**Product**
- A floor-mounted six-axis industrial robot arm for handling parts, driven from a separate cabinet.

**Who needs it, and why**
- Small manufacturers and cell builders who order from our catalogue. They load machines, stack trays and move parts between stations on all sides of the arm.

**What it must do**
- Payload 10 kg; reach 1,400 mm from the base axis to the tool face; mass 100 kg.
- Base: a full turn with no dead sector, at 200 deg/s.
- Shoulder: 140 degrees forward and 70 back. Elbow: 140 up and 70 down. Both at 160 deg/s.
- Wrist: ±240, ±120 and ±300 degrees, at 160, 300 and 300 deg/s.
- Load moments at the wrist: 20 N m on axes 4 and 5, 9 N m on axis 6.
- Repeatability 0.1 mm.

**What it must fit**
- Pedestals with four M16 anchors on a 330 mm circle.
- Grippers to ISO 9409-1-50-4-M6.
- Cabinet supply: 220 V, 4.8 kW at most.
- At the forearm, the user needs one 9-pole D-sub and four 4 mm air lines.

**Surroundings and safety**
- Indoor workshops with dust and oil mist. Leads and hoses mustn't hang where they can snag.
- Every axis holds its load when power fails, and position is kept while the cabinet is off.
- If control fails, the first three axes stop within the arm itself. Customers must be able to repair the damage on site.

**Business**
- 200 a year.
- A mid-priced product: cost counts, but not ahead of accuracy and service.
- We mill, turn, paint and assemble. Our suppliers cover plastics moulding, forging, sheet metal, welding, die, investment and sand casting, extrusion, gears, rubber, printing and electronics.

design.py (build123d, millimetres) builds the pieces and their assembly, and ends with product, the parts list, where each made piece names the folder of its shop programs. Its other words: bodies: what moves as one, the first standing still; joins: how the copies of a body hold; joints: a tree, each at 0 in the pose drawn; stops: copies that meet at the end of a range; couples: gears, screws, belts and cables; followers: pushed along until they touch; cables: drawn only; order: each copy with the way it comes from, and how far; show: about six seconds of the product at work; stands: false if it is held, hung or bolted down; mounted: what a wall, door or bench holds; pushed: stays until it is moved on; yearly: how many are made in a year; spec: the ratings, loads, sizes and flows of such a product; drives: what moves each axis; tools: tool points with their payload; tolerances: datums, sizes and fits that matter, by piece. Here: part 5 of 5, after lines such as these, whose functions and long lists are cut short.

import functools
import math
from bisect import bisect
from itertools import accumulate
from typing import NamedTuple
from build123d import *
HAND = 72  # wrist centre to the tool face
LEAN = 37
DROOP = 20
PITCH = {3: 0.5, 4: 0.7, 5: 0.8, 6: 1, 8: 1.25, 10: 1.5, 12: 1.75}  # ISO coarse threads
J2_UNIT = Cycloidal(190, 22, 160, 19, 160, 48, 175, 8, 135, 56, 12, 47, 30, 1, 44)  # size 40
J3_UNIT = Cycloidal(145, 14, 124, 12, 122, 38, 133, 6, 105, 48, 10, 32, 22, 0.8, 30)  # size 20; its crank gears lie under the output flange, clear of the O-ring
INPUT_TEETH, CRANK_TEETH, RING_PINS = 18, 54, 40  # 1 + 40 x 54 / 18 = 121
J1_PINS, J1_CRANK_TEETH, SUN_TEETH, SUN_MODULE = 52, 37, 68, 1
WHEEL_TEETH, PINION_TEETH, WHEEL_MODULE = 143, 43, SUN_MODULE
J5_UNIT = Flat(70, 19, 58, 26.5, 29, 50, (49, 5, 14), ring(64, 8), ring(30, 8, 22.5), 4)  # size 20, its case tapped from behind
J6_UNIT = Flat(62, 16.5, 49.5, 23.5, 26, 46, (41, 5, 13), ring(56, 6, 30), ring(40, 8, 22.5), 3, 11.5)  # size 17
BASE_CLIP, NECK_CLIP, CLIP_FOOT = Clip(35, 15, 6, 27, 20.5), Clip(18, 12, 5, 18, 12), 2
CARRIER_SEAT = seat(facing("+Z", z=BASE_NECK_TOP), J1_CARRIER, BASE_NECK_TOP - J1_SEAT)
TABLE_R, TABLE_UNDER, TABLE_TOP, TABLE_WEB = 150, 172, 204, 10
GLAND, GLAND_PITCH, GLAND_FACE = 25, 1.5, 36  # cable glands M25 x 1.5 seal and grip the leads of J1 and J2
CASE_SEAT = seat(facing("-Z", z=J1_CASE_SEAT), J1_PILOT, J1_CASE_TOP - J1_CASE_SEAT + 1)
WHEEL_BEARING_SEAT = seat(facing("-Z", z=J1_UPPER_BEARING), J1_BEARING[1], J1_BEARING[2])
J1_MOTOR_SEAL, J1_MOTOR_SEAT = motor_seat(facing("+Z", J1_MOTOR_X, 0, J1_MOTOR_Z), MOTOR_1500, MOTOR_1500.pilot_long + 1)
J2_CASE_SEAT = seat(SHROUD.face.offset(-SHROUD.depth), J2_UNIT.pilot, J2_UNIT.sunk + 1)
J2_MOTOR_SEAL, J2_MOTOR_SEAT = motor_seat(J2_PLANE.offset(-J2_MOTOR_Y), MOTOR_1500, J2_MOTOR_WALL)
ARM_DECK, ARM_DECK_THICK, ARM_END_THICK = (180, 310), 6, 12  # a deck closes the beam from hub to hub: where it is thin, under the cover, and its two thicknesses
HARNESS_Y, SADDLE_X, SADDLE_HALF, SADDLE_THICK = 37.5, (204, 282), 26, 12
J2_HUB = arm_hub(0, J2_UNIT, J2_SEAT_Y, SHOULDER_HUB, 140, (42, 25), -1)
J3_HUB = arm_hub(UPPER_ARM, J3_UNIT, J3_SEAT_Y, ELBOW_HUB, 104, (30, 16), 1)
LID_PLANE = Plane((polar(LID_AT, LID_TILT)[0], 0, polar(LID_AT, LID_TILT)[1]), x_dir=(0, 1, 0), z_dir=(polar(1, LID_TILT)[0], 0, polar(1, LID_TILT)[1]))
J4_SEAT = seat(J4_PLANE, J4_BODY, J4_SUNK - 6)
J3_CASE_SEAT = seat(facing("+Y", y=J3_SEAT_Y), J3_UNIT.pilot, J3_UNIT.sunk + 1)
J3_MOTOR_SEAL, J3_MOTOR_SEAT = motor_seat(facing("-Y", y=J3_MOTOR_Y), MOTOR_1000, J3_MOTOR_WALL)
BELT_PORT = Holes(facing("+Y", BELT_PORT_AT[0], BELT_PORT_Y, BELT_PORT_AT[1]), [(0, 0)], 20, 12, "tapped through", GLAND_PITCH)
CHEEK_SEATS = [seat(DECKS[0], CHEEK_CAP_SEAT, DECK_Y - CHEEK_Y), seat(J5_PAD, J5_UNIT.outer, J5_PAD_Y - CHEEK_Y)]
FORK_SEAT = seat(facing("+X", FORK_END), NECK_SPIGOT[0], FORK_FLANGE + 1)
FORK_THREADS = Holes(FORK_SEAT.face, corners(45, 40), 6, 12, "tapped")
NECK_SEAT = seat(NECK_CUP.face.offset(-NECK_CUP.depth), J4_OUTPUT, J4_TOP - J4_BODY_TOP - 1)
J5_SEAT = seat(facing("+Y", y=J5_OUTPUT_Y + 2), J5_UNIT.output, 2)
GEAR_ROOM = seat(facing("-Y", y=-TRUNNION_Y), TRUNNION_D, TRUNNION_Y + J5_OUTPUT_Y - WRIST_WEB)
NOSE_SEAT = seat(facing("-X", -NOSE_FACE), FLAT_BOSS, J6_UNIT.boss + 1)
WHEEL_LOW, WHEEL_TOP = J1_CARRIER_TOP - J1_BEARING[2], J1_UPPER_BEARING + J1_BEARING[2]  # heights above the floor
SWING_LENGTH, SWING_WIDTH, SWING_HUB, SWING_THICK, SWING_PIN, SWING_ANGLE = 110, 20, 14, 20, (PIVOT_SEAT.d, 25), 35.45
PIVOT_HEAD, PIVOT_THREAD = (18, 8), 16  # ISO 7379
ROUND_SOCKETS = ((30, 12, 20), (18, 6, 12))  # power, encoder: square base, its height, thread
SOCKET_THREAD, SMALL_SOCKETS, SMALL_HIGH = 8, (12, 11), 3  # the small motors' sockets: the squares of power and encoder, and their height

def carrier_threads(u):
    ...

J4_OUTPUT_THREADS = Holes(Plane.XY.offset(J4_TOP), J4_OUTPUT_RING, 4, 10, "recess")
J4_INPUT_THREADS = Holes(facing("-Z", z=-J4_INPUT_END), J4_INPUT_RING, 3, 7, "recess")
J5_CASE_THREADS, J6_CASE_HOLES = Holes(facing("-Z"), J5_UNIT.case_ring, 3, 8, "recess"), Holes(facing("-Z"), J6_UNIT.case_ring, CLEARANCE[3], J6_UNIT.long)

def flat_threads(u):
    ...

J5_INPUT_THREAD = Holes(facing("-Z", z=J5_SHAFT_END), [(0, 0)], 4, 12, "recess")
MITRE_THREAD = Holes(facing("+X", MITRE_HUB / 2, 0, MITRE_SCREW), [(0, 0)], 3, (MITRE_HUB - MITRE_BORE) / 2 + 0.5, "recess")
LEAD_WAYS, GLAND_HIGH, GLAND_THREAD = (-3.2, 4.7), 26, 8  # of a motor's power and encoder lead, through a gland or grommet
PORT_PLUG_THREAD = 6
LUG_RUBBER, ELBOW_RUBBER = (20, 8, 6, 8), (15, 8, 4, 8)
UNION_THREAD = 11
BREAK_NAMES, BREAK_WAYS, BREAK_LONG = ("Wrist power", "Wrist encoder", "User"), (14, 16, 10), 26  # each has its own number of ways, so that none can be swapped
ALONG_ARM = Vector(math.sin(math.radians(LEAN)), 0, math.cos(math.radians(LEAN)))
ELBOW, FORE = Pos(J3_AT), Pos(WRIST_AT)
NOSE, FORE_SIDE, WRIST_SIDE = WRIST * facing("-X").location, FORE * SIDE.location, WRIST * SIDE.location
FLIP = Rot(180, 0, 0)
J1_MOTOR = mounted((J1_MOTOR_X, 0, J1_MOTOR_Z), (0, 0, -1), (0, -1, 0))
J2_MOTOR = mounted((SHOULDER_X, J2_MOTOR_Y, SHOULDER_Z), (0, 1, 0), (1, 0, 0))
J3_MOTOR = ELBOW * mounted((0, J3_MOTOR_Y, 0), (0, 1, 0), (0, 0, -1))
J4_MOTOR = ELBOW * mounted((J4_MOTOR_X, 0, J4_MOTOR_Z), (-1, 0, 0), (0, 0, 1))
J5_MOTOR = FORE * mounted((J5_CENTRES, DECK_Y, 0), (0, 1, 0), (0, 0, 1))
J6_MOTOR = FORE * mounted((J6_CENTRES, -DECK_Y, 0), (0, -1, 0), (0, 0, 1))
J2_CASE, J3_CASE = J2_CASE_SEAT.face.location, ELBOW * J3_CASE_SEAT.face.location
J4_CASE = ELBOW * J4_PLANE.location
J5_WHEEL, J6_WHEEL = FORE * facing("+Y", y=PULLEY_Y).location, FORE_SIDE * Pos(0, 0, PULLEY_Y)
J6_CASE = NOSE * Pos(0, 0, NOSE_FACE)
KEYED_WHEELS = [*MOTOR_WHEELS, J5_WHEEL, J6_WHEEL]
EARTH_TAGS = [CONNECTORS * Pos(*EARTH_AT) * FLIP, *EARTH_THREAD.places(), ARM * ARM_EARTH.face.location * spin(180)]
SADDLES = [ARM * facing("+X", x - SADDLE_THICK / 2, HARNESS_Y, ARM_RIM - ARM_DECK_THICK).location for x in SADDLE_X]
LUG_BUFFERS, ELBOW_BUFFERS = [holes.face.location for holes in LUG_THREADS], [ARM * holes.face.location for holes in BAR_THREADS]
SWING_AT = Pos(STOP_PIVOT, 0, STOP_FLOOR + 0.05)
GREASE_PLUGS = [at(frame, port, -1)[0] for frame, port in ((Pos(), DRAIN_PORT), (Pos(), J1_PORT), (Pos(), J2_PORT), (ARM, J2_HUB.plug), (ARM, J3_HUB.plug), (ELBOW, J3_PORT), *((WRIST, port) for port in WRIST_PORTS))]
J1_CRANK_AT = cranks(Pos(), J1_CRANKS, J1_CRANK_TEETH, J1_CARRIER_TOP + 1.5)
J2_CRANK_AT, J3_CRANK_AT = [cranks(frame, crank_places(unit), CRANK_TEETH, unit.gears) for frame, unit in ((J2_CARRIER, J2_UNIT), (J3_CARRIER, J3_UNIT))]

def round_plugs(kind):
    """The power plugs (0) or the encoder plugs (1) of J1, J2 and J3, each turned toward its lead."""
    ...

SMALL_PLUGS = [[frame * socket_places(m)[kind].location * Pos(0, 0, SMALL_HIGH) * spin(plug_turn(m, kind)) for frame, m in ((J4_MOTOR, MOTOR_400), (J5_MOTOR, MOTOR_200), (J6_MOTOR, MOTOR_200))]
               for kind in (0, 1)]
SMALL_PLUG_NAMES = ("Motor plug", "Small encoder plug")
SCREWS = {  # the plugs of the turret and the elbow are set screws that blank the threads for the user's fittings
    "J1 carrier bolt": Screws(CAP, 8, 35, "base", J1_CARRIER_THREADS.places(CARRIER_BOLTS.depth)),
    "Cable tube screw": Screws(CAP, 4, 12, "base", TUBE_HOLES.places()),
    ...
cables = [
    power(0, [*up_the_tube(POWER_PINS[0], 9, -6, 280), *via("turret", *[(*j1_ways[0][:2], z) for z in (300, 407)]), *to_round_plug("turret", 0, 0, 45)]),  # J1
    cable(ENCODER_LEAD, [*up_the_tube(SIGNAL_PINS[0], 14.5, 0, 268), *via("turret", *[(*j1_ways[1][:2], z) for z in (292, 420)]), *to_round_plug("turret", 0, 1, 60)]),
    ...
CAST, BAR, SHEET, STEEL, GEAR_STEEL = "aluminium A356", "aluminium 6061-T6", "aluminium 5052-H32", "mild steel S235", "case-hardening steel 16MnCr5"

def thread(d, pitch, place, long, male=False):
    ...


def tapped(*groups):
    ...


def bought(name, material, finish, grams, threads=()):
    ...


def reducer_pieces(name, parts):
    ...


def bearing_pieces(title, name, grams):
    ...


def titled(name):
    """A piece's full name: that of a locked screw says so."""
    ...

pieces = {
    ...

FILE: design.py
    **reducer_pieces("cycloidal reducer size 40, 121:1, 412 N m, with main bearings", {
        "J2 reducer case": (3600, ()), "J2 reducer carrier": (5300, tapped(carrier_threads(J2_UNIT))), "J2 reducer crank": (200, ())}),
    **reducer_pieces("cycloidal reducer size 20, 121:1, 167 N m, with main bearings", {
        "J3 reducer case": (1700, ()), "J3 reducer carrier": (2740, tapped(carrier_threads(J3_UNIT))), "J3 reducer crank": (130, ())}),
    **reducer_pieces("hollow strain wave reducer size 25, 50:1, with crossed roller bearing", {
        "J4 reducer case": (1400, ()), "J4 reducer output": (500, tapped(J4_OUTPUT_THREADS)), "J4 wave generator": (200, tapped(J4_INPUT_THREADS))}),
    **reducer_pieces("flat strain wave reducer size 20, 80:1, with input shaft and crossed roller bearing", {
        "J5 reducer case": (370, tapped(J5_CASE_THREADS)), "J5 reducer output": (195, tapped(flat_threads(J5_UNIT))), "J5 wave generator": (145, tapped(J5_INPUT_THREAD))}),
    **reducer_pieces("flat strain wave reducer size 17, 50:1, with input shaft and crossed roller bearing", {
        "J6 reducer case": (335, ()), "J6 reducer output": (150, tapped(flat_threads(J6_UNIT))), "J6 wave generator": (115, ())}),
    **bearing_pieces("Centre", "thin section bearing 50 x 65 x 7, radial, 6.1 kN", 52),
    **bearing_pieces("Wrist", "thin section bearing 30 x 42 x 7, radial, 2.9 kN, sealed on both sides (2RS)", 25),
    **bearing_pieces("Shaft", "ball bearing 6801-2RS, 12 x 21 x 5, sealed on both sides", 6),
    **{f"{axis} belt": bought(f"timing belt HTD {long}-5M-9, 5 mm pitch", "rubber CR", "black rubber", round(long / 28)) for axis, long in (("J4", 220), ("J5", 340), ("J6", 500))},
    **{name: {"bought": f"ORING {size}"} for name, size in (("Tube O-ring", "40x2"), ("J1 case O-ring", "178x2"), ("Large case O-ring", "156x2"), ("J2 carrier O-ring", "131x2"), ("J3 case O-ring", "120x2"),
                                                            ("J3 carrier O-ring", "101x2"), ("Large motor O-ring", "95x1.5"), ("J3 motor O-ring", "80x1.5"), ("Drain O-ring", "8x2"),
                                                            ("Trunnion O-ring", "35x1.5"), ("J6 case O-ring", "33x1.5"))},
    **{f"{axis} bolt washer": {"bought": f"ISO7089 M{unit.bolt}"} for axis, unit in (("J2", J2_UNIT), ("J3", J3_UNIT))},
    **{titled(name): {"bought": f"{kind.standard} M{kind.m}x{kind.length}"} for name, kind in SCREWS.items()},
    "Mitre gear": bought("mitre gear module 1, 20 teeth, bore 8, hardened", "steel C45", "blackened steel", 16, tapped(MITRE_THREAD)),
    "Mitre shim": bought("shim ring 8 x 14 x 0.5, steel, DIN 988", "steel strip, cold rolled", "steel", 0.4),
    "Shaft key": bought("parallel key DIN6885 A 4 x 4 x 8", "steel C45", "steel", 1),
    "Fork dowel": {"bought": "ISO2338 4x10"},
    "Standoff": {"bought": "STANDOFF M3x8"},
    "Pivot screw, thread lock": bought("socket shoulder screw ISO 7379 12 x 25", "alloy steel 12.9", "blackened steel", 46, [thread(10, PITCH[10], Pos(0, 0, -SWING_PIN[1]), PIVOT_THREAD, True)]),
    "Tube seal": bought("rotary shaft seal 40 x 52 x 7, NBR", "rubber NBR", "black rubber", 10),
    "Seam seal": bought("axial lip seal for a 110 shaft, 117 across, NBR", "rubber NBR", "black rubber", 5),
    "Grease plug": bought("taper screw plug DIN906 M8x1, steel, hexagon socket 4", STEEL, "blackened steel", 2.5, [{**thread(8, 1, Pos(), 8, True), "taper": "1:16"}]),
    "Cable gland": bought("cable gland M25 x 1.5, IP68, with a two-hole insert for 8 and 5 mm", "PA6", "light grey plastic", 18, [thread(GLAND, GLAND_PITCH, Pos(), GLAND_THREAD, True)]),
    "Belt port plug": bought("blanking plug M20 x 1.5 with a sealing lip, hexagon socket 8", "PA6", "light grey plastic", 4, [thread(BELT_PORT.d, BELT_PORT.pitch, Pos(), PORT_PLUG_THREAD, True)]),
    "Grommet": bought("ribbed push-in rubber bush for a 20 hole, with two ways for 7 and 5 mm", "rubber EPDM", "black rubber", 4),
    "Sleeve bush": bought("slit rubber strain relief bush 18 x 24, for a 4 mm plate", "rubber EPDM", "black rubber", 5),
    "Conduit bush": bought("slit rubber end bush for a corrugated conduit of size 29, 37 across, ribbed, with collar", "rubber EPDM", "black rubber", 22),
    "Socket boot": bought("rubber boot for the back of a size 36 socket, with nine cable ways", "rubber EPDM", "black rubber", 32),
    **{f"{place} buffer": bought(f"rubber buffer {d} x {high} on an M{m} stud", "rubber", "black rubber", grams, [thread(m, PITCH[m], Pos(), stud, True)])
       for place, (d, high, m, stud), grams in (("Lug", LUG_RUBBER, 8), ("Elbow", ELBOW_RUBBER, 4))},
    "Stop sleeve": bought("polyurethane rubber tube 22 x 32, 26 long, 90 Shore A", "rubber", "#d8cf4a plastic", 13),
    **{f"{place} clip": bought(f"cushioned P-clip {size.d} x {size.wide}, M{size.screw}", "steel", "zinc steel", grams) for place, size, grams in (("Base", BASE_CLIP, 24), ("Neck", NECK_CLIP, 9))},
    "Clip spacer": bought("round spacer 10 x 16, for an M5 screw", "steel", "zinc steel", 7),
    "Signal socket": bought("circular panel socket MIL-DTL-26482 size 18, keyed, bayonet, 32 crimp contacts, 7.5 A", "aluminium", "nickel", 36),
    "Power socket": bought("circular panel socket MIL-DTL-5015 size 36, keyed, 47 crimp contacts: 7 for 23 A and 40 for 13 A", "aluminium", "nickel", 170),
    "D-sub socket": bought("D-sub 9 panel socket, crimp contacts, 3 A", "steel", "nickel", 7),
    "Jack post": bought("D-sub jack post, 4-40 UNC inside, M3 x 5 stud", "brass", "nickel", 0.8, [thread(3, PITCH[3], Pos(), 5, True)]),
    "Air union": bought("push-in bulkhead union for 4 mm tube, M10 x 1", "brass", "nickel", 10, [thread(10, 1, Pos(), UNION_THREAD, True)]),
    "Earth tag": bought("bare crimp lug for an M4 screw, 2.5 mm2", "copper, tinned", "tin", 0.8),
    "Toothed washer": bought("toothed lock washer DIN 6798 A for an M4 screw", "spring steel", "zinc steel", 0.1),
    "Power plug": bought("keyed angled motor plug M20, 20 A", "zinc", "#3a3a3d plastic", 45, [thread(ROUND_SOCKETS[0][2], 1, Pos(0, 0, SOCKET_THREAD), SOCKET_THREAD)]),
    "Encoder plug": bought("keyed angled encoder plug M12", "zinc", "#3a3a3d plastic", 15, [thread(ROUND_SOCKETS[1][2], 1, Pos(0, 0, SOCKET_THREAD), SOCKET_THREAD)]),
    "Motor plug": bought("keyed flat motor plug with two latches, power and brake, 6 ways, 8 A", "PA6", "black plastic", 3),
    "Small encoder plug": bought("keyed encoder plug with two latches, round insert, 7 ways", "PA6", "grey plastic", 2.5),
    **{f"{name} connector": bought(f"keyed in-line connector, plug and socket with a latch, {ways} crimp contacts at 3 mm pitch, 250 V, 5 A", "PA6", "black plastic", ways / 2)
       for name, ways in zip(BREAK_NAMES, BREAK_WAYS)},
    "Tube union": bought("straight push-in union for 4 mm tube", "PA6", "light grey plastic", 2)}


def one(*names):
    """The first copy of each piece."""
    return [name if name.rpartition("-")[2].isdigit() else f"{name}-1" for name in names]


def copies(name, *numbers):
    return [f"{titled(name)}-{k}" for k in numbers or range(1, len(SCREWS[name].places) + 1)]


def stator(title, k=1):
    return [f"{title} motor {part}-{k}" for part in ("housing", "stator", "brake", "encoder")]


def washers(axis):
    return copies(f"{axis} bolt washer", *range(1, 7))


def keyed(k):
    return [f"Pulley washer-{k}", *copies("Pulley screw", k)]


bodies = {
    "base": one("Base", "J1 reducer carrier", "Centre bearing outer ring-1"),
    "swing stop": one("Swing stop"),
    "turret": one("Turret", "J1 reducer case", "J2 reducer case", "Centre bearing outer ring-2", "Tube seal", "J1 case O-ring", "Large case O-ring", "Shoulder bracket", "Conduit stub", "Conduit bush", *stator("Large"), *stator("Large", 2), *copies("Grease plug", 2, 3),
                  *[f"{name}-{k}" for name in ("Large motor O-ring", "Lug buffer", "Cable gland", "Power plug", "Encoder plug") for k in (1, 2)]),
    "upper arm": one("Upper arm", "J2 reducer carrier", "J3 reducer carrier", "J2 carrier O-ring", "J3 carrier O-ring", "Shoulder cap", "Elbow cap", "Upper arm cover", "Stop pin", "Stop sleeve",
                     *copies("Conduit saddle", 1, 2), *copies("Elbow buffer", 1, 2), *copies("Grease plug", 4, 5), *washers("J2"), *washers("J3"), "Earth tag-3", "Toothed washer-3", "Earth screw-3"),
    "elbow": one("Elbow housing", "Elbow cover", "Belt port plug", "Sleeve bush", "J3 reducer case", "J3 case O-ring", "J3 motor O-ring", "J4 reducer case", "J4 motor plate", "J4 belt", "Seam seal", "Conduit stub-2", "Conduit bush-2",
                 "Grommet", "Grease plug-6", "Power plug-3", "Encoder plug-3", *stator("J3"), *stator("J4"), "Motor plug", "Small encoder plug",
                 *[f"{name} connector" for name in BREAK_NAMES], *copies("Tube union", 1, 2, 3, 4)),

    "forearm": one("Forearm neck", "Forearm fork", "J4 reducer output", "Cable sleeve", "Clip spacer", "Neck clip", "User plate", "D-sub socket-2", "Fork dowel", "J5 reducer case", "J5 plate", "Bearing cap", "Wrist bearing outer ring",
                   "J5 belt", "J6 belt", *stator("Wrist"), *stator("Wrist", 2), *copies("Forearm cover", 1, 2), *copies("Wrist motor plate", 1, 2), *copies("Motor plug", 2, 3), *copies("Small encoder plug", 2, 3),
                   *copies("Air union", 5, 6, 7, 8), "User gasket", *copies("Forearm gasket", 1, 2), *copies("Jack post", 3, 4)),
    "wrist": one("Wrist housing", "J5 reducer output", "Trunnion", "Wrist bearing inner ring", "J6 reducer case", "Nose ring", *copies("Shaft bearing outer ring", 1, 2),
                 "Trunnion O-ring", "J6 case O-ring", *copies("Grease plug", 7, 8)),
    "flange": one("Tool flange", "J6 reducer output"),
    "centre gear": one("Centre gear", *copies("Centre bearing inner ring", 1, 2)),
    "J1 rotor": one("Large motor rotor-1", "J1 pinion"),
    "J2 rotor": one("Large motor rotor-2", "J2 input gear"),
    "J3 rotor": one("J3 motor rotor", "J3 input gear"),
    "J4 rotor": one("J4 motor rotor", "Motor pulley-1", *keyed(1)),
    "J5 rotor": one("Wrist motor rotor-1", "Motor pulley-2", *keyed(2)),
    "J6 rotor": one("Wrist motor rotor-2", "Motor pulley-3", *keyed(3)),
    "J4 input": one("J4 wave generator", "J4 pulley"),
    "J5 input": one("J5 wave generator", "Wrist pulley-1", *keyed(4)),
    "cross shaft": one("Cross shaft", "Shaft key", "Wrist pulley-2", "Bearing spacer", "Mitre gear-1", "Mitre shim-1", *copies("Mitre screw", 1), *keyed(5), *copies("Shaft bearing inner ring", 1, 2)),
    "J6 input": one("J6 wave generator", "Mitre gear-2", "Mitre shim-2", *copies("Mitre screw", 2)),
    **{f"{axis} crank {k}": [f"{axis} reducer crank-{k}"] for axis in ("J1", "J2", "J3") for k in (1, 2)}}
for name, kind in SCREWS.items():
    if kind.body:
        bodies[kind.body] += copies(name)

UP, DOWN, AHEAD, BACK, NEAR, FAR = [0, 0, 1], [0, 0, -1], [-1, 0, 0], [1, 0, 0], [0, -1, 0], [0, 1, 0]


def way(place):
    """Where a place's z axis points."""
    return list(Plane(place).z_dir)


def hinge(name, held_by, moves, place, axis, *limits):
    return {"name": name, "type": "hinge", "on": held_by, "moves": moves, "at": list(place.position), "axis": axis, **({"range": list(limits)} if limits else {})}


def shaft(name, held_by, place, axis):
    return hinge(name, held_by, name, place, axis)


# J1 meets its swing stop at 181.5 each way, J2 its stop pin at 80.5 back and 156 forward, and J3 its buffers at 157 up and 82 down; the controller alone limits the wrist.
joints = [
    hinge("J1", "base", "turret", Pos(0, 0, TABLE_UNDER), UP, -180, 180),
    hinge("J2", "turret", "upper arm", J2_CASE, FAR, -155 - LEAN, 80 - LEAN),
    hinge("J3", "upper arm", "elbow", J3_CASE, FAR, -80 + LEAN, 155 + LEAN),
    hinge("J4", "elbow", "forearm", J4_CASE, AHEAD, -270, 270),
    hinge("J5", "forearm", "wrist", FORE, FAR, -135 + DROOP, 135 + DROOP),
    hinge("J6", "wrist", "flange", J6_CASE, way(NOSE), -360, 360),
    hinge("swing", "base", "swing stop", SWING_AT, UP, -SWING_ANGLE, SWING_ANGLE),
    *[shaft(f"{axis} crank {k}", held_by, place, along) for axis, held_by, places, along in (("J1", "base", J1_CRANK_AT, UP), ("J2", "upper arm", J2_CRANK_AT, FAR), ("J3", "upper arm", J3_CRANK_AT, FAR))
      for k, place in enumerate(places, 1)],
    shaft("centre gear", "base", Pos(0, 0, WHEEL_LOW), UP), shaft("J1 rotor", "turret", J1_MOTOR, UP), shaft("J2 rotor", "turret", J2_MOTOR, FAR), shaft("J3 rotor", "elbow", J3_MOTOR, FAR),
    shaft("J4 input", "elbow", J4_CASE, AHEAD), shaft("J4 rotor", "elbow", J4_MOTOR, AHEAD), shaft("J5 input", "forearm", J5_WHEEL, FAR), shaft("J5 rotor", "forearm", J5_MOTOR, FAR),
    shaft("J6 input", "wrist", J6_CASE, way(NOSE)), shaft("cross shaft", "wrist", J6_WHEEL, NEAR), shaft("J6 rotor", "forearm", J6_MOTOR, NEAR)]


def couple(follows, drive, ratio, *between, **how):
    return {"follows": follows, "drive": drive, **({"ratio": ratio} if ratio else {}), "between": one(*between), **how}


FIRST_STAGE = CRANK_TEETH / INPUT_TEETH
SUN_TURNS = J1_PINS * J1_CRANK_TEETH / SUN_TEETH  # of the centre gear, for one of the turret
# A turn of J5 also turns the cross shaft against the wrist, which the controller takes out with the motor of J6; the couples leave that turn out
couples = [
    *[couple(f"{axis} crank {k}", axis, ratio, f"{axis} reducer crank-{k}", f"{axis} reducer {output}", unit=True)
      for axis, ratio, output in (("J1", J1_PINS, "case"), ("J2", -RING_PINS, "carrier"), ("J3", RING_PINS, "case")) for k in (1, 2)],
    couple("centre gear", "J1 crank 1", -J1_CRANK_TEETH / SUN_TEETH, "Centre gear", "J1 reducer crank"),
    couple("J1 rotor", "centre gear", -WHEEL_TEETH / PINION_TEETH * (1 + 1 / SUN_TURNS), "J1 pinion", "Centre gear"),
    *[couple(f"{axis} rotor", f"{axis} crank 1", -FIRST_STAGE - 1 / RING_PINS, f"{axis} input gear", f"{axis} reducer crank") for axis in ("J2", "J3")],
    couple("J4 input", "J4", -50, "J4 wave generator", "J4 reducer output", unit=True),
    couple("J4 rotor", "J4 input", 0, "Motor pulley-1", "J4 pulley", belt="J4 belt-1"),
    couple("J5 input", "J5", -80, "J5 wave generator", "J5 reducer output", unit=True),
    couple("J5 rotor", "J5 input", 0, "Motor pulley-2", "Wrist pulley-1", belt="J5 belt-1"),
    couple("J6 input", "J6", -50, "J6 wave generator", "J6 reducer output", unit=True),
    couple("cross shaft", "J6 input", -1, "Mitre gear-1", "Mitre gear-2"),
    couple("J6 rotor", "cross shaft", 0, "Motor pulley-3", "Wrist pulley-2", belt="J6 belt-1")]

# The drives limit each axis to these rated and peak torques. At J2, J3 and J6 they are the reducers' own; the unit of J1 is chosen for its tilting moment, that of J4 bears 39 and 98 N m, and that of J5 24 and 51.
drives = [{"joint": axis, "by": [f"{title} motor stator-{k}", f"{title} motor rotor-{k}"], "rated": rated, "peak": peak, "speed": speed, "brake": True, **({"with": "J5"} if axis == "J6" else {})}
          for axis, title, k, rated, peak, speed in (("J1", "Large", 1, 265, 660, 225), ("J2", "Large", 2, 412, 1029, 180), ("J3", "J3", 1, 167, 412, 180),
                                                     ("J4", "J4", 1, 25, 56, 180), ("J5", "Wrist", 1, 22, 43, 360), ("J6", "Wrist", 2, 11, 23, 360))]

joins = [[*one(a, b), how] for a, b, how in (
    *[(f"Standoff-{k}", "Battery hatch", "press") for k in (1, 2, 3, 4)],
    *[(f"Centre bearing inner ring-{k}", "Centre gear", "press") for k in (1, 2)],
    *[(f"Shaft bearing inner ring-{k}", "Cross shaft", "press") for k in (1, 2)],
    *[(f"{plug}-{k}", rear, "snap") for plug in SMALL_PLUG_NAMES for k, rear in enumerate(("J4 motor brake", "Wrist motor encoder-1", "Wrist motor encoder-2"), 1)],
    ("Socket boot", "Power socket", "press"), ("Tube seal", "Turret", "press"), ("Sleeve bush", "J4 motor plate", "press"),
    ("Grommet", "Elbow housing", "press"), ("Stop sleeve", "Stop pin", "press"), *[(f"Conduit bush-{k}", f"Conduit stub-{k}", "press") for k in (1, 2)],
    ("Seam seal", "J4 reducer case", "press"), ("Cable sleeve", "Forearm neck", "press"), ("Fork dowel", "Forearm fork", "press"),
    ("Wrist bearing inner ring", "Trunnion", "press"))]


def first(*names):
    return {"put": one(*names)}


def put(side, travel, *names):
    return {"put": one(*names), "from": side, "travel": travel}


def stretched(name):
    return {"put": one(name), "in_place": "opened"}


def wound(name):
    # An endless belt is slipped over its pulleys while the motor's plate is loose, and tensioned by sliding the plate
    return {"put": one(name), "in_place": "wound"}


def screw_in(name, *numbers):
    kind = SCREWS[name]
    return [put(way(kind.places[numbers[0] - 1 if numbers else 0]), kind.length + 2, *copies(name, *numbers))]


def group(name, side, travel, *steps, before=None):
    """What is built aside, and then put in as one; before: a move that brings it to the start of that way."""
    moves = {"path": [[v * travel for v in side], before]} if before else {"from": side, "travel": travel}
    return [{"group": name, "steps": list(steps)}, {"put": [f"@{name}"], **moves}]


def motor(title, k=1):
    return first(*stator(title, k), f"{title} motor rotor-{k}")


def pulley(name, k):
    side = way(KEYED_WHEELS[k - 1])
    return [put(side, 15, name), put(side, 8, f"Pulley washer-{k}"), *screw_in("Pulley screw", k)]


def geared_motor(axis, title, k, gear, frame):
    return [*group(f"{axis} motor", way(frame * FLIP), 110, motor(title, k), put(way(frame), 45, f"{title} motor O-ring-{k}"), put(way(frame), 40, gear), *screw_in(f"{axis} gear screw")), *screw_in(f"{axis} motor screw")]


def reducer(axis, *seals):
    return [first(f"{axis} reducer case", f"{axis} reducer carrier", *copies(f"{axis} reducer crank", 1, 2)), *map(stretched, seals)]


def strain_wave(axis):
    return [f"{axis} reducer case", f"{axis} reducer output", f"{axis} wave generator"]


def bearing(title, k=1):
    return [f"{title} bearing inner ring-{k}", f"{title} bearing outer ring-{k}"]


def belted_motor(axis, title, k, plate, wheel):
    side = way(KEYED_WHEELS[wheel - 1])
    return [motor(title, k), put(side, 20, plate), *screw_in(f"{axis} motor screw"), *pulley(f"Motor pulley-{wheel}", wheel)]


def plugged(*numbers):
    return [put(way(GREASE_PLUGS[k - 1]), 10, f"Grease plug-{k}") for k in numbers]


def stub(k):
    return group(f"stub {k}", FAR, 15, first(f"Conduit stub-{k}"), put(NEAR, 40, f"Conduit bush-{k}"))


def earthed(k):
    side = way(EARTH_TAGS[k - 1])
    return [put(side, 8, f"Earth tag-{k}"), put(side, 8, f"Toothed washer-{k}"), *screw_in("Earth screw", k)]


def small_plugs_in(*numbers):
    return [put(way(places[k - 1]), 4, f"{name}-{k}") for k in numbers for name, places in zip(SMALL_PLUG_NAMES, SMALL_PLUGS)]


def round_plugs_in(k):
    return [put(way(round_plugs(0)[k - 1]), 10, f"Power plug-{k}", f"Encoder plug-{k}")]


# Each bearing is pressed on by its inner ring, and its outer ring then slides into its seat. The harness is drawn in link by link, before each clip, bush and plate closes on it,
# and the reducers and the mitre gears are filled with grease through their plugs at the end; the order has no steps for either
order = [
    first("Base"), *earthed(2), put(DOWN, 10, "Base clip"), *screw_in("Base clip screw"), *plugged(1), put(UP, 12, "Drain O-ring"),
    *group("cable tube", UP, 40, first("Cable tube"), stretched("Tube O-ring")), *screw_in("Cable tube screw"),
    put(UP, 20, "Swing stop"), put(UP, 48, "Pivot screw, thread lock"),
    *group("turret", UP, 130, first("Turret"), put(DOWN, 85, "Tube seal"),
           *group("centre gear", DOWN, 80, first("Centre gear"), put(UP, 10, *bearing("Centre", 2)), put(DOWN, 10, *bearing("Centre", 1))),
           *group("J1 reducer", DOWN, 45, *reducer("J1", "J1 case O-ring")), *screw_in("J1 case screw"),
           *[put(way(place), 10, f"Lug buffer-{k}") for k, place in enumerate(LUG_BUFFERS, 1)], put(NEAR, 10, "Shoulder bracket"), *screw_in("Bracket screw"),
           *screw_in("Turret plug", 1), *screw_in("Turret plug", 2), put(UP, 12, "Cable gland-1"), put(NEAR, 12, "Cable gland-2"), *stub(1), *screw_in("Turret stub screw"), *plugged(2, 3)),
    *screw_in("J1 carrier bolt"),
    *geared_motor("J1", "Large", 1, "J1 pinion", J1_MOTOR),
    *group("J2 reducer", FAR, 55, *reducer("J2", "Large case O-ring", "J2 carrier O-ring")), *screw_in("J2 case screw"),
    *geared_motor("J2", "Large", 2, "J2 input gear", J2_MOTOR),
    *group("upper arm", FAR, 60, first("Upper arm"), *group("stop pin", NEAR, 40, first("Stop pin"), put(NEAR, 30, "Stop sleeve")), *screw_in("Stop pin screw"), *plugged(4, 5),
           *[put(way(place), 10, f"Elbow buffer-{k}") for k, place in enumerate(ELBOW_BUFFERS, 1)], *earthed(3),
           *[{"put": [f"Conduit saddle-{k}"], "turn": {"at": list((SADDLES[k - 1] * Pos(0, 0, SADDLE_THICK / 2)).position), "axis": FAR, "angle": 90},
              "path": [[0, -1.5, 0], list(ALONG_ARM * (ARM_DECK[0] - SADDLE_HALF - 2 - SADDLE_X[k - 1])), [0, 50, 0]]} for k in (2, 1)], *screw_in("Saddle screw")),
    put(FAR, 20, *washers("J2")), *screw_in("J2 arm bolt"),
    *group("elbow", NEAR, 40, first("Elbow housing"), put(UP, 10, "Grommet"), *plugged(6),
           *group("J3 reducer", FAR, 50, *reducer("J3", "J3 case O-ring", "J3 carrier O-ring")), *screw_in("J3 case screw"),
           *geared_motor("J3", "J3", 1, "J3 input gear", J3_MOTOR),
           *group("J4 reducer", AHEAD, 65, first(*strain_wave("J4")), put(BACK, 10, "J4 pulley"), *screw_in("J4 pulley screw")), *screw_in("J4 case screw"), put(AHEAD, 25, "Seam seal"), wound("J4 belt"),
           *group("J4 motor", BACK, 42, *belted_motor("J4", "J4", 1, "J4 motor plate", 1), before=list(LID_PLANE.z_dir * 110)), *screw_in("J4 plate screw"), *small_plugs_in(1),
           put(BACK, 12, "Sleeve bush"), put(FAR, 10, "Belt port plug"), *screw_in("Elbow plug"), *stub(2), *screw_in("Elbow stub screw")),
    put(FAR, 20, *washers("J3")), *screw_in("J3 arm bolt"), put(FAR, 12, "Shoulder cap", "Elbow cap"), *screw_in("Cap screw"),
    *group("neck", AHEAD, 90, first("Forearm neck"), put(BACK, 30, "Cable sleeve")), *screw_in("Neck screw"),
    put(FAR, 85, "Clip spacer"), {"put": one("Neck clip"), "path": [[0, 1, 0], [-45, 0, 0]]}, *screw_in("Neck clip screw"),
    *group("fork", AHEAD, 15, first("Forearm fork"), put(BACK, 8, "Fork dowel"), *group("wrist housing", AHEAD, 90, first("Wrist housing"), *plugged(7, 8)),
           *group("J5 reducer", FAR, 38, first(*strain_wave("J5")), put(FAR, 15, "J5 plate"), *screw_in("J5 case screw")), *screw_in("J5 plate screw"), *screw_in("Wrist screw"),
           *group("J6 reducer", way(NOSE), 30, first(*strain_wave("J6")), stretched("J6 case O-ring"), put(way(NOSE * FLIP), 15, "Mitre shim-2"), put(way(NOSE * FLIP), 15, "Mitre gear-2"), *screw_in("Mitre screw", 2)),
           put(way(NOSE), 25, "Nose ring"), *screw_in("Nose screw"), put(way(NOSE), 10, "Tool flange"), *screw_in("Flange screw"),
           *group("trunnion", NEAR, 50, first("Trunnion"), stretched("Trunnion O-ring"),
                  *group("cross shaft", FAR, 42, first("Cross shaft"), put(NEAR, 40, *bearing("Shaft", 1)), put(NEAR, 35, "Bearing spacer"), put(FAR, 15, "Mitre shim-1"), put(FAR, 15, "Mitre gear-1"), *screw_in("Mitre screw", 1)),
                  put(NEAR, 16, *bearing("Shaft", 2)), put(BACK, 6, "Shaft key")), *screw_in("Trunnion screw"),
           put(NEAR, 22, *bearing("Wrist")), put(NEAR, 25, "Bearing cap"), *screw_in("Bearing cap screw"),
           *pulley("Wrist pulley-1", 4), *pulley("Wrist pulley-2", 5),
           *group("J5 motor", FAR, 110, *belted_motor("J5", "Wrist", 1, "Wrist motor plate-1", 2)), wound("J5 belt"), *screw_in("Motor plate screw", 4, 5, 6),
           *group("J6 motor", NEAR, 110, *belted_motor("J6", "Wrist", 2, "Wrist motor plate-2", 3)), wound("J6 belt"), *screw_in("Motor plate screw", 1, 2, 3)),
    *[{"put": copies("Fork bolt", k), "path": [[22, 0, 0], [0, 0, z]]} for k, (_, z) in enumerate(FORK_THREADS.at, 1)],
    *round_plugs_in(1), *round_plugs_in(2), *round_plugs_in(3), *small_plugs_in(2, 3), put(FAR, 10, "User gasket"),
    *group("user plate", FAR, 15, first("User plate"), put(FAR, 12, "D-sub socket-2"), put(FAR, 8, *copies("Jack post", 3, 4)), put(FAR, 14, *copies("Air union", 5, 6, 7, 8))), *screw_in("User plate screw"),
    *group("connector plate", BACK, 25, first("Connector plate"), put(BACK, 15, "Signal socket", "Power socket"), *screw_in("Signal socket screw"), *screw_in("Power socket screw"), put(AHEAD, 10, "Socket boot"),
           put(BACK, 12, "D-sub socket-1"), put(BACK, 8, *copies("Jack post", 1, 2)), put(BACK, 14, *copies("Air union", 1, 2, 3, 4)), *earthed(1)), *screw_in("Connector plate screw"),
    *group("battery hatch", FAR, 30, first("Battery hatch"), put(FAR, 10, *copies("Standoff", 1, 2, 3, 4)), put(NEAR, 10, "Battery board"), *screw_in("Board screw")), *screw_in("Hatch screw"),
    put(FAR, 10, "Upper arm cover"), *screw_in("Arm cover screw"),
    put(BACK, 60, *[f"{name} connector" for name in BREAK_NAMES], *copies("Tube union", 1, 2, 3, 4)), put(way(LID_PLANE.location), 20, "Elbow cover"), *screw_in("Elbow cover screw"),
    put(NEAR, 15, "Forearm gasket-1"), put(NEAR, 15, "Forearm cover-1"), *screw_in("Forearm cover screw", *range(1, 9)),
    put(FAR, 15, "Forearm gasket-2"), put(FAR, 15, "Forearm cover-2"), *screw_in("Forearm cover screw", *range(9, 17))]


def held_close(*seats):
    """The seats of a casting. The first one's face and bore are its datums."""
    middle = lambda holes: list(holes.face.from_local_coords((*holes.at[0], -holes.depth / 2)))
    return {"general": "ISO 2768-mK", "datums": [list(seats[0].face.from_local_coords((seats[0].d / 2 + 2, 0))), middle(seats[0])],
            "features": [{"at": middle(holes), "d": holes.d, "size": "H7", "position": 0.08, "ra": 1.6} for holes in seats]}


tolerances = {"Base": held_close(CARRIER_SEAT), "Turret": held_close(CASE_SEAT, WHEEL_BEARING_SEAT, J1_MOTOR_SEAT, J2_CASE_SEAT, J2_MOTOR_SEAT), "Upper arm": held_close(J2_HUB.pilot, J3_HUB.pilot),
              "Elbow housing": held_close(J3_CASE_SEAT, J3_MOTOR_SEAT, J4_SEAT), "Forearm neck": held_close(NECK_SEAT), "Forearm fork": held_close(*CHEEK_SEATS, FORK_SEAT),
              "Wrist housing": held_close(J5_SEAT, GEAR_ROOM, NOSE_SEAT)}

product = {
    "name": "Six-axis industrial robot arm",
    "yearly": 200,
    "pieces": pieces,
    "bodies": bodies,
    "joins": joins,
    "joints": joints,
    "couples": couples,
    "followers": [{"joint": "swing", "between": one("Swing stop", *copies("Lug buffer", 1, 2)), "pushed": True}],
    "stops": [{"joint": "swing", "at": side * SWING_ANGLE, "between": one("Swing stop", "Base")} for side in (1, -1)],
    "drives": drives,
    "tools": [{"on": "Tool flange-1", "at": list((NOSE * Pos(0, 0, HAND)).position), "payload_kg": 10}],
    "tolerances": tolerances,
    "cables": cables,
    "order": order,
    "show": [{"move": {"J1": -50, "J2": -75, "J3": 35, "J5": -30}, "seconds": 1.5},
             {"move": {"J2": -92, "J3": 42, "J5": -22, "J6": 90}, "seconds": 0.7},
             {"move": {"J1": 0, "J2": -35, "J3": 45, "J4": 90, "J5": 60, "J6": 0}, "seconds": 1.3},
             {"move": {"J1": 135, "J2": -70, "J3": 70, "J4": 180, "J5": 107, "J6": -270}, "seconds": 1.5},
             {"move": {"J1": 0, "J2": 0, "J3": 0, "J4": 0, "J5": 0, "J6": 0}, "seconds": 1.6}],
    "stands": False,
    "mounted": ["Base-1"],
    "spec": {"grams": 100000, "volts": 220, "watts": 4800, "mates": [["Tool flange-1", "PCD 50"], ["Base-1", "PCD 330"]]}}
